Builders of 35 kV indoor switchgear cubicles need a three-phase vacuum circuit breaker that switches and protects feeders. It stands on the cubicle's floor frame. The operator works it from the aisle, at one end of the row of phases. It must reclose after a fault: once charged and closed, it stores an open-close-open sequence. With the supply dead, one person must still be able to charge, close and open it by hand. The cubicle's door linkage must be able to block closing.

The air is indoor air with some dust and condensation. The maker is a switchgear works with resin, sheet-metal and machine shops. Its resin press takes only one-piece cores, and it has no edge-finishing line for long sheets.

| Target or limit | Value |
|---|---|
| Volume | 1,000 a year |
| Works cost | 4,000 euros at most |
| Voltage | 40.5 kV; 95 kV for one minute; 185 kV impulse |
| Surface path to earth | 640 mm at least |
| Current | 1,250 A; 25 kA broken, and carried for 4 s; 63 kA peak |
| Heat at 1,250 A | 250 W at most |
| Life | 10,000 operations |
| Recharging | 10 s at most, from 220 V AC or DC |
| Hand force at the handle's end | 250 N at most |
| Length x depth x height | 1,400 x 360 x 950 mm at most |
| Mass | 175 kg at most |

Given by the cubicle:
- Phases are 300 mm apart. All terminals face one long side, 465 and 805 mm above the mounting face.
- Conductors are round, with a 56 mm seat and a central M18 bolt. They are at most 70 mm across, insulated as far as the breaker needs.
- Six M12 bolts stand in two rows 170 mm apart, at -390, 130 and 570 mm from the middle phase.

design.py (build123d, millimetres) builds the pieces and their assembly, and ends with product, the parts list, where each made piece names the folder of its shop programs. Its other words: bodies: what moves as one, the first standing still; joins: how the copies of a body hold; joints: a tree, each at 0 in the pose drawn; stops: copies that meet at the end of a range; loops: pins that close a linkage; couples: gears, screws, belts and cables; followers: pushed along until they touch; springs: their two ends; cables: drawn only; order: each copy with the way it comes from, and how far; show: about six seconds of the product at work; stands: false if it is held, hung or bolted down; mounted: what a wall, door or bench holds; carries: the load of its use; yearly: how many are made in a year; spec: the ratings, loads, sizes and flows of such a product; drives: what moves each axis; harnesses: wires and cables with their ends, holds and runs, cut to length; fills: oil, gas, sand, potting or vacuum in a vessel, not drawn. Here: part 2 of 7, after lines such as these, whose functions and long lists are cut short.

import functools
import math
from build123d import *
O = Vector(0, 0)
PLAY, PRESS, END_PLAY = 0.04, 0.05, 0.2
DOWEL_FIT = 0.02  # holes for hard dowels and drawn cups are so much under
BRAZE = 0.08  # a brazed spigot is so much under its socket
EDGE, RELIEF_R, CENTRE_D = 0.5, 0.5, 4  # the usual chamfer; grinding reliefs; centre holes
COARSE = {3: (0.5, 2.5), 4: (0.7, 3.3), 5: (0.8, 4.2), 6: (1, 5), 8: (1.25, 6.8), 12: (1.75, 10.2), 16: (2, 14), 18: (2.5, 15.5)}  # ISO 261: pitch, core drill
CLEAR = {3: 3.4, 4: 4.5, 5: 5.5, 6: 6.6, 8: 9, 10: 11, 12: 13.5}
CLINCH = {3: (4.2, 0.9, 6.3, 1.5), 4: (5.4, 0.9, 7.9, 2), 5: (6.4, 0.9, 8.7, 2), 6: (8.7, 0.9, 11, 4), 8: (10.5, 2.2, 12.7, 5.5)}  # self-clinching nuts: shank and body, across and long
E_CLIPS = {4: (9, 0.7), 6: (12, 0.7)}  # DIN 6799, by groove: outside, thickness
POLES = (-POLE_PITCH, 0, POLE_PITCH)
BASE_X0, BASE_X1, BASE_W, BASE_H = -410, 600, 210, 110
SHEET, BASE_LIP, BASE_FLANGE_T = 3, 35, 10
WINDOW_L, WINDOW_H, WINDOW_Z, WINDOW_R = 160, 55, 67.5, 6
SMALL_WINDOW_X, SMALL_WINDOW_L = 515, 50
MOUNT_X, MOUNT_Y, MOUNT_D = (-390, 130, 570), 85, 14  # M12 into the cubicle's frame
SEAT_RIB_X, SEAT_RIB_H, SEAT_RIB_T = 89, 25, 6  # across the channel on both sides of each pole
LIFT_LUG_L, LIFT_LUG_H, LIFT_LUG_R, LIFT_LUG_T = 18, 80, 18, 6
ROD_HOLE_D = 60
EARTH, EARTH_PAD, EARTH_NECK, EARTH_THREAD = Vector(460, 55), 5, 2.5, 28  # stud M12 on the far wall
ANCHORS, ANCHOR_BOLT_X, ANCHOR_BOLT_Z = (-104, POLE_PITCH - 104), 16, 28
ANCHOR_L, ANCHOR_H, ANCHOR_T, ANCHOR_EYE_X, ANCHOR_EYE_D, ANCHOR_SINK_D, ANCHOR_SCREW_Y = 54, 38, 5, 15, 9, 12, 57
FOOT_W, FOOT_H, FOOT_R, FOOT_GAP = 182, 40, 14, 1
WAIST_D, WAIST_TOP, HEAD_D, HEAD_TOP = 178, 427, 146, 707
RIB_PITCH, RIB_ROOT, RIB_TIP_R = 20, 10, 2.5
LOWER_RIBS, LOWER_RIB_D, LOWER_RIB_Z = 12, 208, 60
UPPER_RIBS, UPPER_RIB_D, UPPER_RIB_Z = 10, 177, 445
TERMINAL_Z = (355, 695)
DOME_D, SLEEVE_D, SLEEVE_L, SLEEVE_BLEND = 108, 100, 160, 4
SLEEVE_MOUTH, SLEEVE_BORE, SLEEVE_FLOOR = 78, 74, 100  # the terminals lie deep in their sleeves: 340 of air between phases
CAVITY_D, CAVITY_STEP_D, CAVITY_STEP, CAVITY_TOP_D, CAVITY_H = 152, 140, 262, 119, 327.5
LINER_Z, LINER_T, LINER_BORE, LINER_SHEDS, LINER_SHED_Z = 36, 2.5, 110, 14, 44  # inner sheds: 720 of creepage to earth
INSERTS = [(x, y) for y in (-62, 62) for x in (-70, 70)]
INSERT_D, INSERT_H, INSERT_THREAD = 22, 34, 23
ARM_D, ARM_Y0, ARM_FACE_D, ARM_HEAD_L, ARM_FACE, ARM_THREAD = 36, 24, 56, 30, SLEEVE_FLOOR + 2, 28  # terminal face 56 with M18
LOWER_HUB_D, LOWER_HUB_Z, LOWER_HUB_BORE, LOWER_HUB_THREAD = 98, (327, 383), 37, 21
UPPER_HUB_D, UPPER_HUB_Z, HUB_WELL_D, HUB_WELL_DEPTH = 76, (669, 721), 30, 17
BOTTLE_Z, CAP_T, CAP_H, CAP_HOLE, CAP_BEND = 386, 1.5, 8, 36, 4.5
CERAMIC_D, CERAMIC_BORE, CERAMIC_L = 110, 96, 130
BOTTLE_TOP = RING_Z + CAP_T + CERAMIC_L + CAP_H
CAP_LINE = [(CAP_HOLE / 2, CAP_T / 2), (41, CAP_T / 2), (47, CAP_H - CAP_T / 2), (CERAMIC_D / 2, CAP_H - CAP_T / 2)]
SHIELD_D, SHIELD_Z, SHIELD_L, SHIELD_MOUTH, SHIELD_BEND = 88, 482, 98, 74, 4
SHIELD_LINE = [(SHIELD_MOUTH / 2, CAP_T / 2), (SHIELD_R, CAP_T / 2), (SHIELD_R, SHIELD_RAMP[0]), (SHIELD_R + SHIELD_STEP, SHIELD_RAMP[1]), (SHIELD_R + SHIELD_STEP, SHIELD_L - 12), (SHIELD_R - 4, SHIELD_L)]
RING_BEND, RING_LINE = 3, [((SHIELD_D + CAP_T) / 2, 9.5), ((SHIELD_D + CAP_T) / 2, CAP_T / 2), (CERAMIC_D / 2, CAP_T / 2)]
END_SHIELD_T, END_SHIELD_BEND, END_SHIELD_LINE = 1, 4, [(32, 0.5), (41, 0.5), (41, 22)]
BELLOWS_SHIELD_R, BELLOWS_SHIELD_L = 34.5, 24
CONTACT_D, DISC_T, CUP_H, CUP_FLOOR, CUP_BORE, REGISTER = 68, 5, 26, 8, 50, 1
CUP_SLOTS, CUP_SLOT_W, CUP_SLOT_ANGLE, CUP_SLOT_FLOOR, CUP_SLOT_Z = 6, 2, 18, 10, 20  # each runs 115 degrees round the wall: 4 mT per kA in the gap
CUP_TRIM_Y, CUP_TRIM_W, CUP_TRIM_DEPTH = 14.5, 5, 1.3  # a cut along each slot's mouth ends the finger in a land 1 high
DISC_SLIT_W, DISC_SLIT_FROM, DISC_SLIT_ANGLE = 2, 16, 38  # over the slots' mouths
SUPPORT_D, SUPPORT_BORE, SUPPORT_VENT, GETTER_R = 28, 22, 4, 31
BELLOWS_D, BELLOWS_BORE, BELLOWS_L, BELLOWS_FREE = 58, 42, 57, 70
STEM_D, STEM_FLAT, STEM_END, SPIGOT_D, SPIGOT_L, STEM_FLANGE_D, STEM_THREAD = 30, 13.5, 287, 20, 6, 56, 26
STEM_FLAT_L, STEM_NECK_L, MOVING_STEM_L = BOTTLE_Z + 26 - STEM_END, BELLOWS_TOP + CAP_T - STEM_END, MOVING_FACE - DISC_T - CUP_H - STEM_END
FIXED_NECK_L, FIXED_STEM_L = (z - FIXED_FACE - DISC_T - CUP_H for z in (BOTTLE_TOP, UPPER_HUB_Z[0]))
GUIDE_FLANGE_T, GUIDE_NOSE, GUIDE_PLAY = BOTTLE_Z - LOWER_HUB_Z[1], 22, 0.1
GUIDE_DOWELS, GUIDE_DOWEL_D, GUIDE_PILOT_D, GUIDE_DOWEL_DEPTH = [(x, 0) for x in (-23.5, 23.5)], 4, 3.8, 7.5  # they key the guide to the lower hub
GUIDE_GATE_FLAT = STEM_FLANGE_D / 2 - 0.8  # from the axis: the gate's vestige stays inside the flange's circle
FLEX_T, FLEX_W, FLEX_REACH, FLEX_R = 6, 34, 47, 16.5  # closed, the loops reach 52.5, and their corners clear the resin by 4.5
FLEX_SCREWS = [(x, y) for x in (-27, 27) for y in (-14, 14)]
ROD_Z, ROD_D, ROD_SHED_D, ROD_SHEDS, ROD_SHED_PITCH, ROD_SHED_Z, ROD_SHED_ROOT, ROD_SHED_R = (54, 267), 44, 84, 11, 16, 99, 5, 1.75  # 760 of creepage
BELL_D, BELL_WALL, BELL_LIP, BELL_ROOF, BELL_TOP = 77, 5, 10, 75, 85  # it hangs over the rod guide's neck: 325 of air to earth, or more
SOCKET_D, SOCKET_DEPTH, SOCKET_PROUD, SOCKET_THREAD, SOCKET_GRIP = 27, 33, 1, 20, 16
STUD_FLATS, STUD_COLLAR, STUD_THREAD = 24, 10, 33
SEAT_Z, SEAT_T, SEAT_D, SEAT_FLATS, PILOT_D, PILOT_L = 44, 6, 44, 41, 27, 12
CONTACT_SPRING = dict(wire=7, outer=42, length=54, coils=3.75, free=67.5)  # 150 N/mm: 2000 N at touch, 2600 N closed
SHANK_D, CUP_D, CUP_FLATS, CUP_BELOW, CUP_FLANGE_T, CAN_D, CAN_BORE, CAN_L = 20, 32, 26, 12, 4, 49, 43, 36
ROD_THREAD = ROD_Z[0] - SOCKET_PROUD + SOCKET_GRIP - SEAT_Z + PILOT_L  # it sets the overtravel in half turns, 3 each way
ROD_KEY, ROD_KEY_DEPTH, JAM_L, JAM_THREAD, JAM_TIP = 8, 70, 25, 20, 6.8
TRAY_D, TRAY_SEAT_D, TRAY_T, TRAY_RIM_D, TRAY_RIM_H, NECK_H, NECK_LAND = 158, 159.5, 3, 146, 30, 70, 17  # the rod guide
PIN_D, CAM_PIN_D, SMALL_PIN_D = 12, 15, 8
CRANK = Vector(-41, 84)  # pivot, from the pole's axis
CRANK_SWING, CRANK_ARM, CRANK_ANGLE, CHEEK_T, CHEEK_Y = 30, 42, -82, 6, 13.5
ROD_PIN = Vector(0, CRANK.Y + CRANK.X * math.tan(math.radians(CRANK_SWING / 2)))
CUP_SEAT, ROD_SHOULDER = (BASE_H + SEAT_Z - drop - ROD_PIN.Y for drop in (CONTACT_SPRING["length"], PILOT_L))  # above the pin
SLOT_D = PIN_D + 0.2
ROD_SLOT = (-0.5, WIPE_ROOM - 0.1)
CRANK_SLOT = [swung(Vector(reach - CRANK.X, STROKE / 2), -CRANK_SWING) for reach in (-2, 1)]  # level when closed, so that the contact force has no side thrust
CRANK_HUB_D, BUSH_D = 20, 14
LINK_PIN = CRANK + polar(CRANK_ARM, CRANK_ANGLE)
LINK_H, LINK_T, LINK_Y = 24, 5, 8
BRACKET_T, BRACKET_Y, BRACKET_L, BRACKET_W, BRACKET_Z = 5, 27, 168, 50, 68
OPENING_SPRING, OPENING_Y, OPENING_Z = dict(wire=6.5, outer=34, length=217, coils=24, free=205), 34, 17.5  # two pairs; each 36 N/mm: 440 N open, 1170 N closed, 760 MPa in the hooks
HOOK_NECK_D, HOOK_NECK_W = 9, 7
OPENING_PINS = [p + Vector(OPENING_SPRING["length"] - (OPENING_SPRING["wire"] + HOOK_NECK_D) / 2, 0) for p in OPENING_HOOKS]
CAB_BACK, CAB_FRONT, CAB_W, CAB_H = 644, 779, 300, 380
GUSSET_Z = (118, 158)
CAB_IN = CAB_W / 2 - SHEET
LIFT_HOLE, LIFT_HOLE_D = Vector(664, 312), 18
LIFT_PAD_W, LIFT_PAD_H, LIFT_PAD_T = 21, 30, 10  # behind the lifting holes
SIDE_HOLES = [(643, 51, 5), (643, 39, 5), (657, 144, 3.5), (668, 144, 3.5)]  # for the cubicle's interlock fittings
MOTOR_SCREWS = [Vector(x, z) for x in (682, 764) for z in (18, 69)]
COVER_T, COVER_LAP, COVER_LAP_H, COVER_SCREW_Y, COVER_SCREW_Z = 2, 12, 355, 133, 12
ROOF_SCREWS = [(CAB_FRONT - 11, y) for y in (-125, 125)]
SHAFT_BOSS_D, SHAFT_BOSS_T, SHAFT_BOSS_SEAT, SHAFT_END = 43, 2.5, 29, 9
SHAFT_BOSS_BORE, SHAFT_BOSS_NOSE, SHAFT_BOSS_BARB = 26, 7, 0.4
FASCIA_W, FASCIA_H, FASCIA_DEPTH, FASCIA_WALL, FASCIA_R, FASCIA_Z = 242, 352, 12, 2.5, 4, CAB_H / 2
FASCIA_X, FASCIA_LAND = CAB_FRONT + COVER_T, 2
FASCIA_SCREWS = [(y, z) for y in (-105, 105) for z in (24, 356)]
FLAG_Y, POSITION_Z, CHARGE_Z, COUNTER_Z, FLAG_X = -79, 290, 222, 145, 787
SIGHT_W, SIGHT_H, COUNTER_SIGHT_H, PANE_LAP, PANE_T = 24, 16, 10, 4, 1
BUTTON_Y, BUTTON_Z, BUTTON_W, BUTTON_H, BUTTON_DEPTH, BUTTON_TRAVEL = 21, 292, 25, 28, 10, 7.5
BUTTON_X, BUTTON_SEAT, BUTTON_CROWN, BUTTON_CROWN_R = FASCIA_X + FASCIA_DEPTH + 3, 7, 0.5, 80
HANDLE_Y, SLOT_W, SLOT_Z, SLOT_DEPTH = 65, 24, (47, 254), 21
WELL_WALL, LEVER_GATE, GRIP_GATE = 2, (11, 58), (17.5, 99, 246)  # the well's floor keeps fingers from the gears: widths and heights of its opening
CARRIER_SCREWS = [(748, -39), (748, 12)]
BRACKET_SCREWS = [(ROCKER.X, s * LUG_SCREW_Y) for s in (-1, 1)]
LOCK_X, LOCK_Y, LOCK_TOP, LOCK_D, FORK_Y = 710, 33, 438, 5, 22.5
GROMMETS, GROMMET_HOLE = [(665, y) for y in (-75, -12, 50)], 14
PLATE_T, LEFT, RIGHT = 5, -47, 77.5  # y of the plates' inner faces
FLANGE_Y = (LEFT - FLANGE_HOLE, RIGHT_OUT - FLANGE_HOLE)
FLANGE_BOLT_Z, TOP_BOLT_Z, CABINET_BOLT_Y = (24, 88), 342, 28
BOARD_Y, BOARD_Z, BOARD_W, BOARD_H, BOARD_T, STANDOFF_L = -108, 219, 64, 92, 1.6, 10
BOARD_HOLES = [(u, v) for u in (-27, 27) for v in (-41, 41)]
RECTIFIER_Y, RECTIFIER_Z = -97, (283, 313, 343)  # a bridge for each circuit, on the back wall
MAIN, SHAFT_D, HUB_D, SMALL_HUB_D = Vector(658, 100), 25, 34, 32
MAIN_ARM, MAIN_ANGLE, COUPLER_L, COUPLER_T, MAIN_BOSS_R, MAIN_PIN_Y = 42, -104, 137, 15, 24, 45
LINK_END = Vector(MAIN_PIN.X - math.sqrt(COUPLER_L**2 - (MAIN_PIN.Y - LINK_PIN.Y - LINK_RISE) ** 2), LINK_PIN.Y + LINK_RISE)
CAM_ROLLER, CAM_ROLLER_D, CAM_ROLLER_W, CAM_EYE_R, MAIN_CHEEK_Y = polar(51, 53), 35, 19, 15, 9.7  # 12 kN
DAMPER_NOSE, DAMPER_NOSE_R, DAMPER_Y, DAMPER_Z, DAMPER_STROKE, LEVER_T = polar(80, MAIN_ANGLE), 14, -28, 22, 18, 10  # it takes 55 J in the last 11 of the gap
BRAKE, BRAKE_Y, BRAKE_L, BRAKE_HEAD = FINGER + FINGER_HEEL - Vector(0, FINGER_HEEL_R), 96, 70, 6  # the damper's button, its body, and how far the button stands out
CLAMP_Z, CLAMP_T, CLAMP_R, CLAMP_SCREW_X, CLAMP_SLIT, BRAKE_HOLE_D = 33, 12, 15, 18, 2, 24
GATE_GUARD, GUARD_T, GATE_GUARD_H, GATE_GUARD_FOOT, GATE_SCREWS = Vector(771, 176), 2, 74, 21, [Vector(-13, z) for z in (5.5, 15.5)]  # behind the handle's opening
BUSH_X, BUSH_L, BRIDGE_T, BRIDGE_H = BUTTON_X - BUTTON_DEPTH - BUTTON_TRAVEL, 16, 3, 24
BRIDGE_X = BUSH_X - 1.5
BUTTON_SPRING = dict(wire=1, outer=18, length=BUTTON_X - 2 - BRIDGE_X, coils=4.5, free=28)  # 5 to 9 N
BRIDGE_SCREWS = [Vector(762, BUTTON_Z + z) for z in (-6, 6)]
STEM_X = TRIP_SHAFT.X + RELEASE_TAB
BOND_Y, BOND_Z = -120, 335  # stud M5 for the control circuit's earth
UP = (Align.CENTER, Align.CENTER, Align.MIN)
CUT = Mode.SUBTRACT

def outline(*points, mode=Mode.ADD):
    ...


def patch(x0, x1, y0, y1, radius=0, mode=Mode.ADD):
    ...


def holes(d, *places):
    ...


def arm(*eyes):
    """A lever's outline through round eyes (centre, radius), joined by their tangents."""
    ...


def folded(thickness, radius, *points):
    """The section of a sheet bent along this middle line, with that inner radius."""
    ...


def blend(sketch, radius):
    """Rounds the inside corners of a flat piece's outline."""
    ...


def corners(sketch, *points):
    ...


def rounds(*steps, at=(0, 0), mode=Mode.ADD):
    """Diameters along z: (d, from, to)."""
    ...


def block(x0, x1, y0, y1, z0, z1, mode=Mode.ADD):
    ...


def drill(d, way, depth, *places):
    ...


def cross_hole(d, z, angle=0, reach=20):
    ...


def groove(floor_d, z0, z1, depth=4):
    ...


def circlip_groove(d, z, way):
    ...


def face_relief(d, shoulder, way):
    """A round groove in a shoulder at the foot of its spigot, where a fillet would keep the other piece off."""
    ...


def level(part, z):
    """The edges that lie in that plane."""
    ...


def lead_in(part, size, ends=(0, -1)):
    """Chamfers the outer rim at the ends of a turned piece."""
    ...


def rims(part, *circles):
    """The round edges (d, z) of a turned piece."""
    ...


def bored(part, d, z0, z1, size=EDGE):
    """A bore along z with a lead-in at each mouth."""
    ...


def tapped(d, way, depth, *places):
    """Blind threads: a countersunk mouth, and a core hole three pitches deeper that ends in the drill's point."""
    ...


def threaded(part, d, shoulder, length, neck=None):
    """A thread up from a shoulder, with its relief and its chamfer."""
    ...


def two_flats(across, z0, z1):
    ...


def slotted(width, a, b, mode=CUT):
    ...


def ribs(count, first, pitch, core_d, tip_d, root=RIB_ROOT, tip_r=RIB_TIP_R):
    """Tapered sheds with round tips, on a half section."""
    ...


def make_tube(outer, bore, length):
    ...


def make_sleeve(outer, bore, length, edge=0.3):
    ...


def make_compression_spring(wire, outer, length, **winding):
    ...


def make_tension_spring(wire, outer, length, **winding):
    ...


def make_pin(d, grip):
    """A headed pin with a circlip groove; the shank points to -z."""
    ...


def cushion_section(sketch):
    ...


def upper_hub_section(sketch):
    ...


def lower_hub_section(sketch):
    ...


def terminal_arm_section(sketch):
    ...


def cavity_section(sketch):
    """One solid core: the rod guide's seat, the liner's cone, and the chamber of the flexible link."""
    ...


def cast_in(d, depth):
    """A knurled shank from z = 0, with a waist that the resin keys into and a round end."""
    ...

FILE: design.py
def make_pole_body():
    with BuildPart() as body:
        with BuildSketch(Plane.XY.offset(FOOT_GAP)):
            RectangleRounded(FOOT_W, FOOT_W, FOOT_R)
        extrude(amount=FOOT_H - FOOT_GAP)
        fillet(body.edges().group_by(Axis.Z)[-1], 1.5)
        with BuildSketch(Plane.XZ) as column:
            patch(0, WAIST_D / 2, FOOT_H, WAIST_TOP)
            patch(0, HEAD_D / 2, WAIST_TOP, HEAD_TOP)
            ribs(LOWER_RIBS, LOWER_RIB_Z, RIB_PITCH, WAIST_D, LOWER_RIB_D)
            ribs(UPPER_RIBS, UPPER_RIB_Z, RIB_PITCH, HEAD_D, UPPER_RIB_D)
            fillet([v for v in column.vertices() if min(abs(2 * v.X - d) for d in (WAIST_D, HEAD_D)) < 0.01 and min(abs(v.Y - z) for z in (FOOT_H, WAIST_TOP, HEAD_TOP)) > 1], 3)
            fillet(corners(column, (WAIST_D / 2, WAIST_TOP), (HEAD_D / 2, WAIST_TOP)), 5)
            fillet(corners(column, (HEAD_D / 2, HEAD_TOP)), 9)
        revolve(axis=Axis.Z)
        for z in TERMINAL_Z:  # sleeves; the upper one starts in the dome
            with BuildSketch(Plane.YZ.shift_origin((0, 0, z))) as sleeve:
                outline((-DOME_D / 2, 0), (SLEEVE_L, 0), (SLEEVE_L, -SLEEVE_D / 2), (-DOME_D / 2, -DOME_D / 2 - 1))
                fillet(corners(sleeve, (-DOME_D / 2, -DOME_D / 2)), DOME_D / 2 - 1)
                fillet(corners(sleeve, (SLEEVE_L, -SLEEVE_D / 2)), 4)
            revolve(axis=Axis((0, 0, z), (0, 1, 0)))
            fillet(body.edges(Select.NEW), SLEEVE_BLEND)
        for section in (cushion_section, upper_hub_section, lower_hub_section):  # the room of what is cast in
            with BuildSketch(Plane.XZ) as room:
                section(room)
            revolve(axis=Axis.Z, mode=CUT)
        with BuildSketch(Plane.XZ) as room:  # the fixed stem's flange and the core's cavity
            patch(0, STEM_FLANGE_D / 2, BOTTLE_TOP, UPPER_HUB_Z[0])
            cavity_section(room)
        revolve(axis=Axis.Z, mode=CUT)
        for z in TERMINAL_Z:
            with BuildSketch(Plane.XY.offset(z)) as room:
                terminal_arm_section(room)
                outline((0, SLEEVE_FLOOR), (SLEEVE_BORE / 2, SLEEVE_FLOOR), (SLEEVE_MOUTH / 2, SLEEVE_L), (SLEEVE_D / 2, SLEEVE_L), (0, SLEEVE_L + 10))
                fillet(corners(room, (SLEEVE_BORE / 2, SLEEVE_FLOOR), (SLEEVE_MOUTH / 2, SLEEVE_L)), 3)
            revolve(axis=Axis((0, 0, z), (0, 1, 0)), mode=CUT)
        insert = cast_in(INSERT_D, INSERT_H)
        with Locations(*INSERTS):
            add(insert, mode=CUT)
    return body.part


def cone_radius(z):
    return (CAVITY_D + (CAVITY_STEP_D - CAVITY_D) * (z - TRAY_T) / (CAVITY_STEP - TRAY_T)) / 2


def make_shed_liner():
    """Poured onto the pole's primed cone, once that has been inspected; its soft sheds lie open to a hand and a cloth."""
    wall = lambda z: cone_radius(z) - LINER_T
    with BuildPart() as liner:
        with BuildSketch(Plane.XZ) as half:
            cavity_section(half)
            outline((wall(LINER_Z), LINER_Z), (CAVITY_D, LINER_Z), (CAVITY_D, CAVITY_STEP + 1), (wall(CAVITY_STEP + 1), CAVITY_STEP + 1), mode=Mode.INTERSECT)
            for k in range(LINER_SHEDS):
                z = LINER_SHED_Z + k * ROD_SHED_PITCH
                arm((Vector(wall(z), z), 2), (Vector(LINER_BORE / 2 + 1.25, z), 1.25))
        revolve(axis=Axis.Z)
    return liner.part


def make_foot_insert():
    with BuildPart() as insert:
        add(cast_in(INSERT_D, INSERT_H))
        tapped(12, (0, 0, 1), INSERT_THREAD, O)
    return insert.part


def make_terminal_arm():
    with BuildPart() as terminal:
        with BuildSketch(Plane.XZ) as half:
            terminal_arm_section(half)
            fillet(corners(half, (ARM_FACE_D / 2, ARM_FACE)), 1.5)
            chamfer(corners(half, (ARM_D / 2, ARM_Y0)), 1)
        revolve(axis=Axis.Z)
        tapped(18, (0, 0, -1), ARM_THREAD, (0, 0, ARM_FACE))  # M18 for the conductor
    return terminal.part


def make_upper_hub():
    low, high = UPPER_HUB_Z
    with BuildPart() as hub:
        with BuildSketch(Plane.XZ.shift_origin((0, 0, -low))) as half:
            upper_hub_section(half)
        revolve(axis=Axis.Z)
        with Locations((0, 0, high - low)):
            CounterBoreHole(CLEAR[12] / 2, HUB_WELL_D / 2, HUB_WELL_DEPTH)
        chamfer(rims(hub, (HUB_WELL_D, high - low), (CLEAR[12], 0)), EDGE)
        drill(ARM_D, (0, 1, 0), UPPER_HUB_D, (0, ARM_Y0, TERMINAL_Z[1] - low))
    return hub.part


def make_lower_hub():
    low, high = LOWER_HUB_Z
    with BuildPart() as hub:
        with BuildSketch(Plane.XZ.shift_origin((0, 0, -low))) as half:
            lower_hub_section(half)
        revolve(axis=Axis.Z)
        bored(hub, LOWER_HUB_BORE, 0, high - low)
        drill(ARM_D, (0, 1, 0), LOWER_HUB_D, (0, ARM_Y0, TERMINAL_Z[0] - low))
        tapped(8, (0, 0, 1), LOWER_HUB_THREAD, *FLEX_SCREWS)
        seats = [(x, y, high - low) for x, y in GUIDE_DOWELS]
        drill(GUIDE_DOWEL_D - DOWEL_FIT, (0, 0, -1), GUIDE_DOWEL_DEPTH, *seats)
        drill(GUIDE_PILOT_D, (0, 0, -1), GUIDE_DOWEL_DEPTH + 1, *seats)
    return hub.part


def make_cushion():
    upper = [(r, BOTTLE_TOP - z) for r, z in CAP_LINE]
    lower = [(r, BOTTLE_Z + z) for r, z in CAP_LINE]
    with BuildPart() as cushion:
        with BuildSketch(Plane.XZ.shift_origin((0, 0, -BOTTLE_Z))) as half:
            cushion_section(half)
            patch(0, STEM_FLANGE_D / 2, 0, HEAD_TOP, mode=CUT)
            outline(*lower, *upper[::-1], mode=CUT)
        revolve(axis=Axis.Z)
        with BuildSketch(Plane.XZ.shift_origin((0, 0, -BOTTLE_Z))):
            folded(CAP_T, CAP_BEND, *lower)
            folded(CAP_T, CAP_BEND, *upper)
        revolve(axis=Axis.Z, mode=CUT)
    return cushion.part


def make_ceramic():
    return make_sleeve(CERAMIC_D, CERAMIC_BORE, CERAMIC_L, EDGE)


def make_centre_ring():
    """Lies between the two ceramics; the arc shield's shoulder sits on its collar, and is brazed there."""
    with BuildPart() as ring:
        with BuildSketch(Plane.XZ):
            folded(CAP_T, RING_BEND, *RING_LINE)
        revolve(axis=Axis.Z)
    return ring.part


def make_bellows():
    return make_tube(BELLOWS_D, BELLOWS_BORE, BELLOWS_L)


def make_end_cap():
    with BuildPart() as cap:
        with BuildSketch(Plane.XZ):
            folded(CAP_T, CAP_BEND, *CAP_LINE)
        revolve(axis=Axis.Z)
    return cap.part


def make_end_shield():
    with BuildPart() as shield:
        with BuildSketch(Plane.XZ):
            folded(END_SHIELD_T, END_SHIELD_BEND, *END_SHIELD_LINE)
        revolve(axis=Axis.Z)
    return shield.part


def make_arc_shield():
    with BuildPart() as shield:
        with BuildSketch(Plane.XZ):
            folded(CAP_T, SHIELD_BEND, *SHIELD_LINE)
        revolve(axis=Axis.Z)
    return shield.part


def make_bellows_shield():
    with BuildPart() as shield:
        with BuildSketch(Plane.XZ):
            folded(CAP_T, CAP_BEND, (STEM_D / 2, CAP_T / 2), (BELLOWS_SHIELD_R, CAP_T / 2), (BELLOWS_SHIELD_R, -BELLOWS_SHIELD_L))
        revolve(axis=Axis.Z)
    return shield.part


def make_contact_disc(slits=CUP_SLOTS):
    with BuildPart() as disc:
        rounds((CONTACT_D, 0, DISC_T), (CUP_BORE - BRAZE, -REGISTER, 0))
        fillet(rims(disc, (CONTACT_D, DISC_T)), 2)
        for k in range(slits):  # they break the eddy currents, which would weaken the field
            with BuildSketch(Plane.XY.rotated((0, 0, DISC_SLIT_ANGLE + 360 * k / slits))):
                slotted(DISC_SLIT_W, (DISC_SLIT_FROM, 0), (CONTACT_D, 0), Mode.ADD)
            extrude(amount=DISC_T, both=True, mode=CUT)
    return disc.part


def make_contact_cup(slots=CUP_SLOTS):
    with BuildPart() as cup:
        rounds((CONTACT_D, 0, CUP_H))
        fillet(rims(cup, (CONTACT_D, 0)), 3)
        rounds((CUP_BORE, CUP_FLOOR, CUP_H), (SUPPORT_D, CUP_FLOOR - REGISTER, CUP_H), (SPIGOT_D, 0, CUP_H), mode=CUT)
        chamfer(rims(cup, (CUP_BORE, CUP_H), (SPIGOT_D, 0)), 0.4)
        for k in range(slots):  # slanted slots, which overlap, turn the current round the axis: an axial field
            with BuildSketch(Plane.YZ.rotated((0, 0, 360 * k / slots)).offset(CUP_SLOT_FLOOR)):
                with Locations((0, CUP_SLOT_Z)):
                    Rectangle(2 * CONTACT_D, CUP_SLOT_W, rotation=CUP_SLOT_ANGLE)
                with Locations((CUP_TRIM_Y, CUP_H)):
                    Rectangle(CUP_TRIM_W, 2 * CUP_TRIM_DEPTH)
            extrude(amount=CONTACT_D, mode=CUT)
    return cup.part


def make_contact_support():
    """Carries the contact force past the slotted cup; stainless, so that it takes little of the current."""
    with BuildPart() as support:
        add(make_sleeve(SUPPORT_D - BRAZE, SUPPORT_BORE, CUP_H - CUP_FLOOR))
        cross_hole(SUPPORT_VENT, (CUP_H - CUP_FLOOR) / 2)  # lets the furnace pump its inside out
    return support.part


def make_fixed_stem():
    with BuildPart() as stem:
        rounds((SPIGOT_D - BRAZE, -SPIGOT_L, 0), (CAP_HOLE - BRAZE, 0, FIXED_STEM_L), (STEM_FLANGE_D, FIXED_NECK_L, FIXED_STEM_L))
        lead_in(stem, EDGE)
        tapped(12, (0, 0, -1), STEM_THREAD, (0, 0, FIXED_STEM_L))
    return stem.part


def make_moving_stem():
    with BuildPart() as stem:
        rounds((STEM_D - BRAZE, 0, STEM_NECK_L), (STEM_D + 4, STEM_NECK_L, MOVING_STEM_L), (SPIGOT_D - BRAZE, MOVING_STEM_L, MOVING_STEM_L + SPIGOT_L))
        lead_in(stem, EDGE)
        two_flats(2 * STEM_FLAT, 0, STEM_FLAT_L)  # they keep twist off the bellows: in the guide, and in a crowfoot 27 while the stud is tightened
        tapped(12, (0, 0, 1), STEM_THREAD, O)
    return stem.part


def make_stem_guide():
    """Its seat is pressed into the end cap; the bore is closest at the flange and opens toward the nose with the mould's draft."""
    with BuildPart() as guide:
        rounds((CAP_HOLE + 2 * PRESS, 0, 2), (STEM_FLANGE_D, -GUIDE_FLANGE_T, 0))
        with Locations((0, 0, 2)):
            Cone(CAP_HOLE / 2 + PRESS, CAP_HOLE / 2 - 0.3, GUIDE_NOSE - 2, align=UP)
        with BuildSketch(Plane.XY.offset(-GUIDE_FLANGE_T)):
            Circle(STEM_D / 2 + GUIDE_PLAY / 2)
            Rectangle(2 * STEM_D, 2 * (STEM_FLAT + GUIDE_PLAY), mode=Mode.INTERSECT)
        extrude(amount=GUIDE_FLANGE_T + GUIDE_NOSE, taper=-0.6, mode=CUT)
        face_relief(CAP_HOLE + 2 * PRESS, 0, -1)
        block(GUIDE_GATE_FLAT, STEM_FLANGE_D, -STEM_FLANGE_D, STEM_FLANGE_D, -GUIDE_FLANGE_T, 0, mode=CUT)
        drill(GUIDE_DOWEL_D + 0.1, (0, 0, -1), GUIDE_FLANGE_T, *GUIDE_DOWELS)
    return guide.part


def make_flexible_link():
    """Sixty copper foils of 0.1, welded solid at the middle and the two ends; two loops share the current."""
    top, side, (x, y) = LOWER_HUB_Z[0] - STEM_END, FLEX_REACH - FLEX_T / 2, FLEX_SCREWS[-1]
    high, low = top - FLEX_T / 2, -FLEX_T / 2
    with BuildPart() as link:
        with BuildSketch(Plane.YZ):
            folded(FLEX_T, FLEX_R, (y, high), (side, high), (side, low), (-side, low), (-side, high), (-y, high))
        extrude(amount=FLEX_W / 2, both=True)
        with BuildSketch(Plane.XY.offset(top)):
            for s in (-1, 1):
                patch(-x - 9, x + 9, s * (y - 10), s * (y + 10), 4)
            holes(CLEAR[8], *FLEX_SCREWS)
        extrude(amount=-FLEX_T)
        rounds((12.5, -FLEX_T, 0), (LOWER_HUB_BORE, top - FLEX_T, top), mode=CUT)
    return link.part


def make_pull_rod():
    """Drawn at its height in the pole."""
    (low, high), core, bell = ROD_Z, ROD_D / 2, BELL_D / 2
    lip, roof = [(bell - BELL_WALL + EDGE, BELL_LIP), (bell, BELL_LIP)], [(core, BELL_ROOF), (bell - BELL_WALL - EDGE, BELL_ROOF)]
    with BuildPart() as rod:
        with BuildSketch(Plane.XZ) as half:
            outline((0, low), (core - EDGE, low), *roof, *lip, (bell, BELL_TOP), (core, BELL_TOP), (core, high), (0, high))
            ribs(ROD_SHEDS, ROD_SHED_Z, ROD_SHED_PITCH, ROD_D, ROD_SHED_D, ROD_SHED_ROOT, ROD_SHED_R)
            fillet([v for v in half.vertices() if abs(v.X - core) < 1] + corners(half, *lip), 2)
            fillet(corners(half, roof[1], (bell, BELL_TOP)), 4)
        revolve(axis=Axis.Z)
        add([Pos(0, 0, low) * cast_in(SOCKET_D, SOCKET_DEPTH), Pos(0, 0, high) * cast_in(SOCKET_D, -SOCKET_DEPTH)], mode=CUT)
    return rod.part


def make_rod_guide():
    """Centred on the stem's axis and bedded in the pole's foot with silicone adhesive; the base backs it. The spring cup slides in its neck; neck and rim bar the straight way to earth."""
    bore, rim, draft = (CAN_D + END_PLAY) / 2, TRAY_RIM_D / 2, math.tan(math.radians(0.6))
    wall = lambda r, height: [(r, TRAY_T), (r - draft * height, height), (r - TRAY_T + draft * height, height)]
    with BuildPart() as guide:
        with BuildSketch(Plane.XZ) as half:
            outline((bore + draft * NECK_LAND, 0), (TRAY_D / 2, 0), (TRAY_D / 2 - 2 * draft * TRAY_T, TRAY_T), *wall(rim, TRAY_RIM_H), (rim - TRAY_T, TRAY_T), *wall(bore + TRAY_T, NECK_H), (bore, NECK_LAND))
            fillet(corners(half, *[(r, TRAY_T) for r in (rim, rim - TRAY_T, bore + TRAY_T)]), 1.5)
            fillet([v for v in half.vertices() if v.Y > NECK_LAND + 1], 0.6)
        revolve(axis=Axis.Z)
    return guide.part


def make_rod_stud():
    """Tightened to 45 N m on its conical washer, it clamps the flexible link to the stem; the pull rod is then screwed onto its lower end."""
    pitch, core = COARSE[16]
    with BuildPart() as stud:
        with BuildSketch():
            RegularPolygon(STUD_FLATS / 2, 6, major_radius=False)
            Circle(SOCKET_D / 2, mode=Mode.INTERSECT)
        extrude(amount=STUD_COLLAR)
        threaded(stud, 12, STUD_COLLAR, STUD_THREAD)
        rounds((core - 0.3 * pitch, -3, 0), (16, -SOCKET_THREAD + 1, -3))
        lead_in(stud, 0.75 * pitch, ends=[0])
    return stud.part


def make_rod_socket():
    with BuildPart() as socket:
        add(cast_in(SOCKET_D, SOCKET_DEPTH))
        rounds((SOCKET_D, -SOCKET_PROUD, 0))
        lead_in(socket, EDGE, ends=[0])
        tapped(16, (0, 0, 1), SOCKET_THREAD, (0, 0, -SOCKET_PROUD))
    return socket.part


def make_rod_end():
    """Its origin is the crank pin, which rises in the slot once the contacts touch. With the pin drawn, hexagon keys turn it and its jam screw from below."""
    foot, top = -CUP_BELOW - 5, ROD_SHOULDER + ROD_THREAD
    with BuildPart() as end:
        rounds((SHANK_D + 4, foot, -CUP_BELOW), (SHANK_D - 2 * PLAY, -CUP_BELOW, ROD_SHOULDER))
        lead_in(end, EDGE)
        threaded(end, 16, ROD_SHOULDER, ROD_THREAD)
        with BuildSketch(Plane.XZ):
            slotted(SLOT_D, *[(0, z) for z in ROD_SLOT], Mode.ADD)
        extrude(amount=SHANK_D, both=True, mode=CUT)
        tapped(8, (0, 0, -1), JAM_THREAD, (0, 0, top))
        rounds((COARSE[8][1], foot, top), (ROD_KEY, foot, foot + ROD_KEY_DEPTH), mode=CUT)
        with BuildSketch():
            RegularPolygon(ROD_KEY / 2 + PRESS, 6, major_radius=False, rotation=30)
        extrude(amount=foot, mode=CUT)
    return end.part


def make_spring_cup():
    """Its can holds the contact spring, and slides in the rod guide."""
    with BuildPart() as cup:
        rounds((CUP_D, -CUP_BELOW, CUP_SEAT), (CAN_D, CUP_SEAT - CUP_FLANGE_T, CUP_SEAT + CAN_L))
        lead_in(cup, 1)
        rounds((CAN_BORE, CUP_SEAT, CUP_SEAT + CAN_L), mode=CUT)
        bored(cup, SHANK_D, -CUP_BELOW, CUP_SEAT)
        two_flats(CUP_FLATS, -CUP_BELOW, CUP_SEAT - CUP_FLANGE_T)
        cross_hole(PIN_D, 0, 90)
    return cup.part


def make_spring_seat():
    """Screwed down to the rod end's shoulder, which gives the spring its preload."""
    with BuildPart() as seat:
        rounds((SEAT_D, 0, SEAT_T), (PILOT_D, -PILOT_L, 0))
        lead_in(seat, 1)
        bored(seat, 16, -PILOT_L, SEAT_T)
        two_flats(SEAT_FLATS, 0, SEAT_T)  # spanner 41
    return seat.part


def make_contact_spring():
    return make_compression_spring(**CONTACT_SPRING)


# ---------------------------------------------------------------- base and linkage


def make_base_channel():
    side, top, low = (BASE_W - SHEET) / 2, BASE_H - SHEET / 2, SHEET / 2
    lip = BASE_W / 2 - BASE_LIP
    with BuildPart() as channel:
        with BuildSketch(Plane.YZ.offset(BASE_X0)):
            folded(SHEET, SHEET, (-lip, low), (-side, low), (-side, top), (side, top), (side, low), (lip, low))
        extrude(amount=BASE_X1 - BASE_X0)
        with BuildSketch(Plane.XZ):
            with Locations(*[(x, WINDOW_Z) for x in POLES]):
                RectangleRounded(WINDOW_L, WINDOW_H, WINDOW_R)
            with Locations((SMALL_WINDOW_X, WINDOW_Z)):
                RectangleRounded(SMALL_WINDOW_L, WINDOW_H, WINDOW_R)
        extrude(amount=BASE_W, mode=CUT)
        drill(ROD_HOLE_D, (0, 0, -1), SHEET, *[(x, 0, BASE_H) for x in POLES])
        drill(CLEAR[12], (0, 0, -1), SHEET, *[(x + u, v, BASE_H) for x in POLES for u, v in INSERTS])
        drill(32, (0, 0, 1), SHEET, *[(x + u, v, 0) for x in POLES for u, v in INSERTS])  # socket room under the pole bolts
        drill(MOUNT_D, (0, 0, 1), SHEET, *[(x, s * MOUNT_Y, 0) for x in MOUNT_X for s in (-1, 1)])
        drill(CLEAR[8], (0, 1, 0), BASE_W, *[(x + s * ANCHOR_BOLT_X, -BASE_W / 2, ANCHOR_BOLT_Z) for x in ANCHORS for s in (-1, 1)])
        drill(16, (0, 1, 0), BASE_W, (EARTH.X, 0, EARTH.Y))
    return channel.part


def make_base_end():
    with BuildPart() as plate:
        with BuildSketch():
            patch(SHEET - BASE_W / 2, BASE_W / 2 - SHEET, SHEET, BASE_H - SHEET, SHEET + 1)
        extrude(amount=SHEET)
    return plate.part


def make_seat_rib():
    """Welded under the channel's top and to both walls, it takes the pole's bolts to them."""
    with BuildPart() as rib:
        with BuildSketch() as flat:
            patch(SHEET - BASE_W / 2, BASE_W / 2 - SHEET, -SEAT_RIB_H, 0)
            chamfer(flat.vertices().group_by(Axis.Y)[-1], SHEET + 1)
        extrude(amount=SEAT_RIB_T)
    return rib.part


def make_lifting_lug():
    """With two eye bolts in the cabinet's sides it makes three points round the centre of mass, for a spreader."""
    with BuildPart() as lug:
        with BuildSketch() as flat:
            outline((0, -LIFT_LUG_H / 2), (LIFT_LUG_L + LIFT_LUG_R, -LIFT_LUG_R + 4), (LIFT_LUG_L + LIFT_LUG_R, LIFT_LUG_R - 4), (0, LIFT_LUG_H / 2))
            fillet(flat.vertices().group_by(Axis.X)[-1], LIFT_LUG_R)
            holes(LIFT_HOLE_D, (LIFT_LUG_L, 0))
        extrude(amount=LIFT_LUG_T)
    return lug.part


def joint_face(damper_d):
    """What passes from the base into the cabinet: coupler, damper and six bolts."""
    patch(-12, 12, 34, 82, 4, mode=CUT)
    holes(damper_d, (DAMPER_Y, DAMPER_Z))
    holes(CLEAR[8], *[(y, z) for y in (*FLANGE_Y, CABINET_BOLT_Y) for z in FLANGE_BOLT_Z])


def make_base_flange():
    with BuildPart() as plate:
        with BuildSketch():
            patch(SHEET - BASE_W / 2, BASE_W / 2 - SHEET, SHEET, BASE_H - SHEET, SHEET + 1)
            joint_face(20)  # M20 x 1.5 for the damper
        extrude(amount=BASE_FLANGE_T)
    return plate.part


def make_earth_stud():
    with BuildPart() as stud:
        rounds((16 - END_PLAY, -SHEET, 0), (29, 0, EARTH_PAD))
        lead_in(stud, EDGE)
        threaded(stud, 12, EARTH_PAD, EARTH_THREAD, EARTH_NECK)  # stud M12; a short relief, so that the lug stays centred
    return stud.part


def make_crank_bracket():
    """Hangs on two of the pole's own bolts, so that the contact force stays out of the channel."""
    top, low, middle = -BRACKET_T / 2, BRACKET_Z - BASE_H + SHEET, BRACKET_Y + BRACKET_T / 2
    drop, web, ears = Vector(0, SHEET - BASE_H), 60, BRACKET_Y + 3 * BRACKET_T + 1
    with BuildPart() as bracket:
        with BuildSketch(Plane.YZ):
            folded(BRACKET_T, BRACKET_T, (middle, low), (middle, top), (ears, top))
        extrude(amount=web, both=True)
        with BuildSketch() as foot:  # its ears stand clear of the bend
            patch(-BRACKET_L / 2, BRACKET_L / 2, ears, BRACKET_Y + BRACKET_W, 5)
            patch(-web, web, BRACKET_Y + 2 * BRACKET_T, ears)
            blend(foot, 3)
            holes(CLEAR[12], *INSERTS[2:])
        extrude(amount=-BRACKET_T)
        with BuildSketch(Plane.XZ):
            for s in (-1, 1):
                outline((s * (web - 12), low), (s * web, low), (s * web, low + 18))
                with Locations(Vector(s * CRANK.X, CRANK.Y) + drop):
                    Circle(PIN_D / 2)
            slotted(22, ROD_PIN + drop, ROD_PIN + drop - Vector(0, 20), Mode.ADD)  # way in for the rod's pin
        extrude(amount=BASE_W, dir=(0, 1, 0), mode=CUT)
    return bracket.part


def make_crank_cheek():
    eye = LINK_PIN - CRANK
    with BuildPart() as cheek:
        with BuildSketch() as flat:
            arm(((CRANK_SLOT[0] + CRANK_SLOT[1]) / 2, 12.5), (O, 16), (eye, 12))
            blend(flat, 6)
            holes(CRANK_HUB_D, O)
            holes(PIN_D, eye)
            slotted(SLOT_D, *CRANK_SLOT)
        extrude(amount=CHEEK_T)
    return cheek.part


def make_crank_hub():
    half = BRACKET_Y - 2 * END_PLAY
    with BuildPart() as hub:
        rounds((CRANK_HUB_D + PRESS, -half, half), (CRANK_HUB_D + 4, -CHEEK_Y, CHEEK_Y))
        lead_in(hub, 0.8)
        bored(hub, BUSH_D, -half, half)
    return hub.part


def make_link_flat():
    end, lugs = LINK_END - LINK_PIN, [p - LINK_PIN for p in OPENING_PINS]
    eyes = [Vector(x, 0) for x in POLES] + [end]
    with BuildPart() as link:
        with BuildSketch() as flat:
            arm((eyes[0], LINK_H / 2), (eyes[2], LINK_H / 2), (end, LINK_H / 2 + 2))
            for lug in lugs:
                arm((Vector(lug.X + 4, -3), 12), (lug, 11))
            blend(flat, 5)
            holes(PIN_D, *eyes, *lugs)
        extrude(amount=LINK_T)
    return link.part


def make_link_spacer():
    return make_sleeve(18, SLOT_D, 2 * LINK_Y)


def make_coupler():
    with BuildPart() as coupler:
        with BuildSketch():
            arm((O, 11.5), (Vector(COUPLER_L, 0), 11.5))
            holes(BUSH_D, O, (COUPLER_L, 0))
        extrude(amount=COUPLER_T)
    return coupler.part


PIVOT_GRIP, CRANK_GRIP, LINK_GRIP = (2 * (y + END_PLAY) for y in (BRACKET_Y + BRACKET_T, CHEEK_Y + CHEEK_T, LINK_Y + LINK_T))
MAIN_GRIP = 2 * (MAIN_CHEEK_Y + LINK_T + END_PLAY)


def make_pivot_pin():
    return make_pin(PIN_D, PIVOT_GRIP)


def make_crank_pin():
    return make_pin(PIN_D, CRANK_GRIP)


def make_link_pin():
    return make_pin(PIN_D, LINK_GRIP)


def make_main_pin():
    return make_pin(PIN_D, MAIN_GRIP)


def make_hook_pin():
    """Two circlips hold it in the link; the springs' hooks lie in its necks."""
    with BuildPart() as pin:
        Cylinder((PIN_D - PLAY) / 2, 2 * (OPENING_Y + HOOK_NECK_W))
        lead_in(pin, 0.6)
        for s in (-1, 1):
            circlip_groove(PIN_D, s * LINK_GRIP / 2, s)
            groove(HOOK_NECK_D, s * OPENING_Y - HOOK_NECK_W / 2, s * OPENING_Y + HOOK_NECK_W / 2)
    return pin.part


CLEAT_Z = OPENING_Z - ANCHOR_T / 2 - SHEET


def make_anchor_cleat():
    side, low = BASE_W / 2 - 1.5 * SHEET, CLEAT_Z + SHEET / 2
    with BuildPart() as cleat:
        with BuildSketch(Plane.YZ):
            folded(SHEET, SHEET, (ANCHOR_SCREW_Y - 11, low), (side, low), (side, ANCHOR_H))
        extrude(amount=ANCHOR_L / 2, both=True)
        drill(CLEAR[8], (0, -1, 0), 2 * SHEET, *[(s * ANCHOR_BOLT_X, BASE_W / 2, ANCHOR_BOLT_Z) for s in (-1, 1)])
        drill(CLEAR[6], (0, 0, 1), ANCHOR_H, (0, ANCHOR_SCREW_Y, 0))
    return cleat.part


def make_spring_anchor():
    """It lies on its cleats. The eyes are countersunk from both sides, so that no edge cuts into a hook."""
    with BuildPart() as anchor:
        with BuildSketch():
            RectangleRounded(ANCHOR_L, 2 * (ANCHOR_SCREW_Y + 11), 4)
            holes(ANCHOR_EYE_D, (ANCHOR_EYE_X, -OPENING_Y), (ANCHOR_EYE_X, OPENING_Y))
            holes(CLINCH[6][0], (0, -ANCHOR_SCREW_Y), (0, ANCHOR_SCREW_Y))
        extrude(amount=ANCHOR_T / 2, both=True)
        chamfer([e for e in anchor.edges().filter_by(GeomType.CIRCLE) if math.isclose(2 * e.radius, ANCHOR_EYE_D)], (ANCHOR_SINK_D - ANCHOR_EYE_D) / 2)
    return anchor.part


def make_opening_spring():
    return make_tension_spring(**OPENING_SPRING)


# ---------------------------------------------------------------- cabinet; the sheets' origin is the foot of its back wall

CABINET_SIDE = Plane.XY.shift_origin((-BASE_X1, 0, 0))
CABINET_SECTION = Plane.XZ.shift_origin((-BASE_X1, 0, 0))
CAB_EDGE = CAB_FRONT - COVER_T

def cabinet_side_outline():
    outline((BASE_X1, 0), (CAB_EDGE, 0), (CAB_EDGE, CAB_H), (CAB_BACK, CAB_H), (CAB_BACK, GUSSET_Z[1]), (BASE_X1, GUSSET_Z[0]))
    holes(LIFT_HOLE_D, LIFT_HOLE)
    holes(SHAFT_BOSS_SEAT, MAIN)
    for x, z, d in SIDE_HOLES:
        holes(d, (x, z))


def make_near_side():
    with BuildPart() as side:
        with BuildSketch(CABINET_SIDE):
            cabinet_side_outline()
            holes(CLEAR[6], *MOTOR_SCREWS)  # wide, so that the motor lines itself up on the pinion shaft
        extrude(amount=SHEET)
    return side.part


def make_far_side():
    with BuildPart() as side:
        with BuildSketch(CABINET_SIDE):
            cabinet_side_outline()
        extrude(amount=SHEET)
    return side.part


def make_cabinet_back():
    low, high, roof = BASE_X1 + SHEET / 2, CAB_BACK + SHEET / 2, CAB_H - SHEET / 2
    with BuildPart() as back:
        with BuildSketch(CABINET_SECTION):
            folded(SHEET, SHEET, (low, 0), (low, GUSSET_Z[0] - 1), (high, GUSSET_Z[1] - 1), (high, roof), (CAB_EDGE, roof))
        extrude(amount=CAB_IN, both=True)
        with BuildSketch(Plane.YZ):
            patch(-CAB_W, CAB_W, -1, CAB_H + 1)
            joint_face(22)
            holes(CLEAR[8], *[(y, TOP_BOLT_Z) for y in FLANGE_Y])
            holes(5, (BOND_Y, BOND_Z), *[(RECTIFIER_Y, z) for z in RECTIFIER_Z])
            holes(4.2, *[(BOARD_Y + u, BOARD_Z + v) for u, v in BOARD_HOLES])
        extrude(amount=CAB_W, mode=Mode.INTERSECT)
        with BuildSketch(CABINET_SIDE.offset(CAB_H)):
            for d, places in ((CLINCH[5][0], CARRIER_SCREWS + BRACKET_SCREWS), (8, [(LOCK_X, LOCK_Y)]), (GROMMET_HOLE, GROMMETS)):
                with Locations(*places):
                    Circle(d / 2)
        extrude(amount=-SHEET, mode=CUT)
        with Locations(*[(x - BASE_X1, y, CAB_H) for x, y in ROOF_SCREWS]):
            CounterSinkHole(CLEAR[3] / 2, 3.36, SHEET, 90)
    return back.part


def make_lifting_pad():
    """Welded behind a lifting hole along its top and bottom. It takes an eye bolt DIN 580 M12 (170 kg sideways, for 45), and keeps fingers out."""
    with BuildPart() as pad:
        with BuildSketch():
            RectangleRounded(LIFT_PAD_W, LIFT_PAD_H, 3)
            holes(12, O)
        extrude(amount=LIFT_PAD_T)
    return pad.part


def make_gate_guard():
    """Screwed to the far plate; it shuts the handle's opening above the grip."""
    middle, flat = -GUARD_T / 2, -2 * GUARD_T
    with BuildPart() as guard:
        with BuildSketch():
            folded(GUARD_T, GUARD_T, (-GATE_GUARD_FOOT, middle), (middle, middle), (middle, flat - 2))
        extrude(amount=GATE_GUARD_FOOT, dir=(0, 0, 1))
        fillet(guard.edges().filter_by(Axis.Y).group_by(Axis.X)[0], 3)
        with BuildSketch(Plane.YZ) as web:
            patch(HANDLE_Y - SLOT_W / 2 - RIGHT, flat - GUARD_T, 0, GATE_GUARD_H)
            fillet(web.vertices().sort_by_distance(O)[1:], 3)
        extrude(amount=-GUARD_T)
        drill(CLINCH[4][0], (0, -1, 0), GUARD_T, *[(p.X, 0, p.Y) for p in GATE_SCREWS])
    return guard.part


def make_cabinet_floor():
    front = CAB_FRONT - SHEET / 2
    with BuildPart() as floor:
        with BuildSketch(CABINET_SECTION):
            folded(SHEET, SHEET, (BASE_X1 + SHEET, SHEET / 2), (front, SHEET / 2), (front, 21))
        extrude(amount=CAB_IN, both=True)
        with BuildSketch(CABINET_SIDE):  # the lip is left at the corners only, so that the mechanism slides in
            patch(CAB_FRONT - 8, CAB_FRONT + 10, 13 - COVER_SCREW_Y, COVER_SCREW_Y - 13, 1.5)
        extrude(amount=30, mode=CUT)
        drill(CLINCH[6][0], (-1, 0, 0), SHEET, *[(CAB_FRONT - BASE_X1, s * COVER_SCREW_Y, COVER_SCREW_Z) for s in (-1, 1)])
        drill(BRAKE_HOLE_D, (0, 0, 1), SHEET, (BRAKE.X - BASE_X1, BRAKE_Y))  # the closing damper's tail stands in it, and is set from below
    return floor.part


def make_front_cover():
    middle, side, top = COVER_T / 2, CAB_W / 2 + END_PLAY + COVER_T / 2, CAB_H - SHEET - COVER_T / 2
    wide, high, tongue = side - 1.5 * COVER_T, top - 1.5 * COVER_T, CAB_IN - 6  # the flat between the bends; the flange under the roof
    with BuildPart() as cover:
        with BuildSketch(Plane.YZ):
            patch(-wide, wide, 0, high)
            for s in (-1, 1):
                patch(s * (tongue + COVER_T), s * CAB_W / 2, COVER_LAP_H + COVER_T, CAB_H, 1)
                slotted(COVER_T, (s * (wide - 1), COVER_LAP_H + middle), (s * CAB_W, COVER_LAP_H + middle))  # bend reliefs
                slotted(COVER_T, (s * (tongue + middle), high - 1), (s * (tongue + middle), CAB_H))
            patch(-110, 110, 34, CAB_H - 34, 6, mode=CUT)  # behind the fascia
            holes(CLEAR[6], *[(s * COVER_SCREW_Y, COVER_SCREW_Z) for s in (-1, 1)])
            holes(4, *FASCIA_SCREWS)
        extrude(amount=COVER_T)
        with BuildSketch():
            for s in (-1, 1):
                folded(COVER_T, COVER_T, (COVER_T - COVER_LAP, s * side), (middle, s * side), (middle, s * (wide - 1)))
        extrude(amount=COVER_LAP_H, dir=(0, 0, 1))
        with BuildSketch(Plane.XZ):
            folded(COVER_T, COVER_T, (middle, high - 1), (middle, top), (-18, top))
        extrude(amount=tongue, both=True)
        drill(CLINCH[3][0], (0, 0, -1), 10, *[(x - CAB_FRONT, y, CAB_H) for x, y in ROOF_SCREWS])
    return cover.part


def make_fascia():
    """Its x is the breaker's y, its y the height; the rim lies on z = 0."""
    face, back = (Plane.XY.offset(z).shift_origin((0, -FASCIA_Z, z)) for z in (FASCIA_DEPTH, FASCIA_DEPTH - FASCIA_WALL))
    slot, slot_l = (HANDLE_Y, sum(SLOT_Z) / 2), SLOT_Z[1] - SLOT_Z[0]
    with BuildPart() as fascia:
        with BuildSketch():
            RectangleRounded(FASCIA_W, FASCIA_H, FASCIA_R)
        extrude(amount=FASCIA_LAND)
        extrude(fascia.faces().sort_by(Axis.Z)[-1], amount=FASCIA_DEPTH - FASCIA_LAND, taper=5)
        fillet(fascia.edges().group_by(Axis.Z)[-1], 2)
        with BuildSketch():
            RectangleRounded(FASCIA_W - 2 * FASCIA_WALL, FASCIA_H - 2 * FASCIA_WALL, FASCIA_R - FASCIA_WALL)
        extrude(amount=FASCIA_DEPTH - FASCIA_WALL, taper=5, mode=CUT)
        with Locations(*[(y, z - FASCIA_Z) for y, z in FASCIA_SCREWS]):
            Cone(3.5, 3.7, FASCIA_DEPTH - FASCIA_WALL, align=UP)
            Cylinder(1.4, FASCIA_DEPTH - FASCIA_WALL, align=UP, mode=CUT)
        with BuildSketch(back):  # the handle's well
            with Locations(slot):
                SlotOverall(slot_l + 2 * WELL_WALL, SLOT_W + 2 * WELL_WALL, rotation=90)
        extrude(amount=SLOT_DEPTH - FASCIA_WALL, dir=(0, 0, -1), taper=1)
        fillet(level(fascia, FASCIA_DEPTH - FASCIA_WALL), 0.6)
        with BuildSketch(face):
            with Locations(slot):
                SlotOverall(slot_l, SLOT_W, rotation=90)
        extrude(amount=SLOT_DEPTH - WELL_WALL, dir=(0, 0, -1), taper=1, mode=CUT)
        fillet(level(fascia, FASCIA_DEPTH - SLOT_DEPTH + WELL_WALL), 0.8)
        fillet(level(fascia, FASCIA_DEPTH - SLOT_DEPTH), WELL_WALL + 0.8)
        with BuildSketch(face):
            for width, low, high in ((*LEVER_GATE, GRIP_GATE[2] - 20), GRIP_GATE):
                patch(HANDLE_Y - width / 2, HANDLE_Y + width / 2, low, high, 3)
        extrude(amount=-SLOT_DEPTH, mode=CUT)
        with BuildSketch(face):
            with Locations((-BUTTON_Y, BUTTON_Z), (BUTTON_Y, BUTTON_Z)):
                RectangleRounded(BUTTON_W + 1.5, BUTTON_H + 1.5, 2.5)
            with Locations((FLAG_Y, POSITION_Z), (FLAG_Y, CHARGE_Z)):
                RectangleRounded(SIGHT_W, SIGHT_H, 1)
            with Locations((FLAG_Y, COUNTER_Z)):
                RectangleRounded(SIGHT_W, COUNTER_SIGHT_H, 1)
        extrude(amount=FASCIA_WALL, dir=(0, 0, -1), taper=1, mode=CUT)
        with BuildSketch(face):  # seams between its panels
            for z, half in ((320, FASCIA_W / 2), (38, 98), (24, 98)):
                patch(-half, half, z - 0.5, z + 0.5)
            for y, low in ((-98, 23.5), (-36, 38), (36, 38), (98, 23.5)):
                patch(y - 0.5, y + 0.5, low, 320)
        extrude(amount=-0.5, mode=CUT)
    return fascia.part


def make_window_pane():
    """Cemented behind the fascia"""
    with BuildPart() as pane:
        with BuildSketch():
            RectangleRounded(SIGHT_W + 2 * PANE_LAP, SIGHT_H + 2 * PANE_LAP, 2)
        extrude(amount=PANE_T)
    return pane.part


def crowned(inset, corner):
    """A button's outside, or its hollow that much further in."""
    with BuildPart(mode=Mode.PRIVATE) as cap:
        with BuildSketch() as plan:
            RectangleRounded(BUTTON_W - 2 * inset, BUTTON_H - 2 * inset, corner)
        extrude(plan.sketch, amount=BUTTON_DEPTH + 2 * BUTTON_CROWN, taper=1)
        with Locations((0, 0, BUTTON_DEPTH + BUTTON_CROWN - BUTTON_CROWN_R)):
            Cylinder(BUTTON_CROWN_R - inset, 2 * BUTTON_W, rotation=(0, 90, 90), mode=Mode.INTERSECT)
        fillet(cap.faces().sort_by(Axis.Z)[-1].edges(), corner / 2)
    return cap.part


def make_button():
    with BuildPart() as button:
        add(crowned(0, 2.5))
        add(crowned(2, 1), mode=CUT)
        Cone(BUTTON_SEAT / 2 + 1.1, BUTTON_SEAT / 2 + 1.2, BUTTON_DEPTH - 1, align=UP)
        fillet(button.edges(Select.NEW), 0.5)
        with BuildSketch():
            Circle(BUTTON_SEAT / 2 + 1.2 * PRESS)
        extrude(amount=BUTTON_DEPTH + BUTTON_CROWN - 2, taper=0.55, mode=CUT)
        fillet(button.edges(Select.LAST).sort_by(Axis.Z)[-1], 0.5)
    return button.part


def make_button_stem():
    neck, clip = BUTTON_X - BUTTON_DEPTH - STEM_X, BUSH_X - BUSH_L - STEM_X
    with BuildPart() as stem:
        rounds((8 - 2 * PLAY, 0, neck), (BUTTON_SEAT + 1.5 * PRESS, neck, neck + 7))
        fillet(stem.edges().sort_by(Axis.Z)[0], 3.5)
        lead_in(stem, 0.5, ends=[-1])
        groove(6, clip - E_CLIPS[6][1] - 0.05, clip)
    return stem.part


def make_button_bush():
    with BuildPart() as bush:
        rounds((15, BRIDGE_X - BUSH_X, 0), (12 + PRESS, -BUSH_L, 0))
        lead_in(bush, 0.5, ends=[0])
        Hole(4)
    return bush.part


def make_button_spring():
    return make_compression_spring(**BUTTON_SPRING)


def make_button_bridge():
    near, far = LEFT + BRIDGE_T / 2, RIGHT - BRIDGE_T / 2
    with BuildPart() as bridge:
        with BuildSketch():
            folded(BRIDGE_T, 2 * BRIDGE_T, (-19.5, near), (-BRIDGE_T / 2, near), (-BRIDGE_T / 2, far), (-19.5, far))
        extrude(amount=BRIDGE_H / 2, both=True)
        drill(12, (-1, 0, 0), BRIDGE_T, (0, -BUTTON_Y, 0), (0, BUTTON_Y, 0))
        drill(3, (0, 1, 0), RIGHT - LEFT, *[(p.X - BRIDGE_X, LEFT, p.Y - BUTTON_Z) for p in BRIDGE_SCREWS])
    return bridge.part


def make_shaft_boss():
    """Its nose snaps through the cabinet's side."""
    seat, bore, behind = SHAFT_BOSS_SEAT / 2, SHAFT_BOSS_BORE / 2, -SHEET - END_PLAY
    barb = [(seat - SHAFT_BOSS_BARB, -SHAFT_BOSS_NOSE), (seat + SHAFT_BOSS_BARB, behind - 1), (seat + SHAFT_BOSS_BARB, behind), (seat, behind)]
    with BuildPart() as boss:
        with BuildSketch(Plane.XZ) as half:
            outline((bore, -SHAFT_BOSS_NOSE), *barb, (seat, 0), (SHAFT_BOSS_D / 2, 0), (SHAFT_BOSS_D / 2, SHAFT_BOSS_T), (bore, SHAFT_BOSS_T))
            chamfer(corners(half, (SHAFT_BOSS_D / 2, SHAFT_BOSS_T)), EDGE)
        revolve(axis=Axis.Z)
    return boss.part
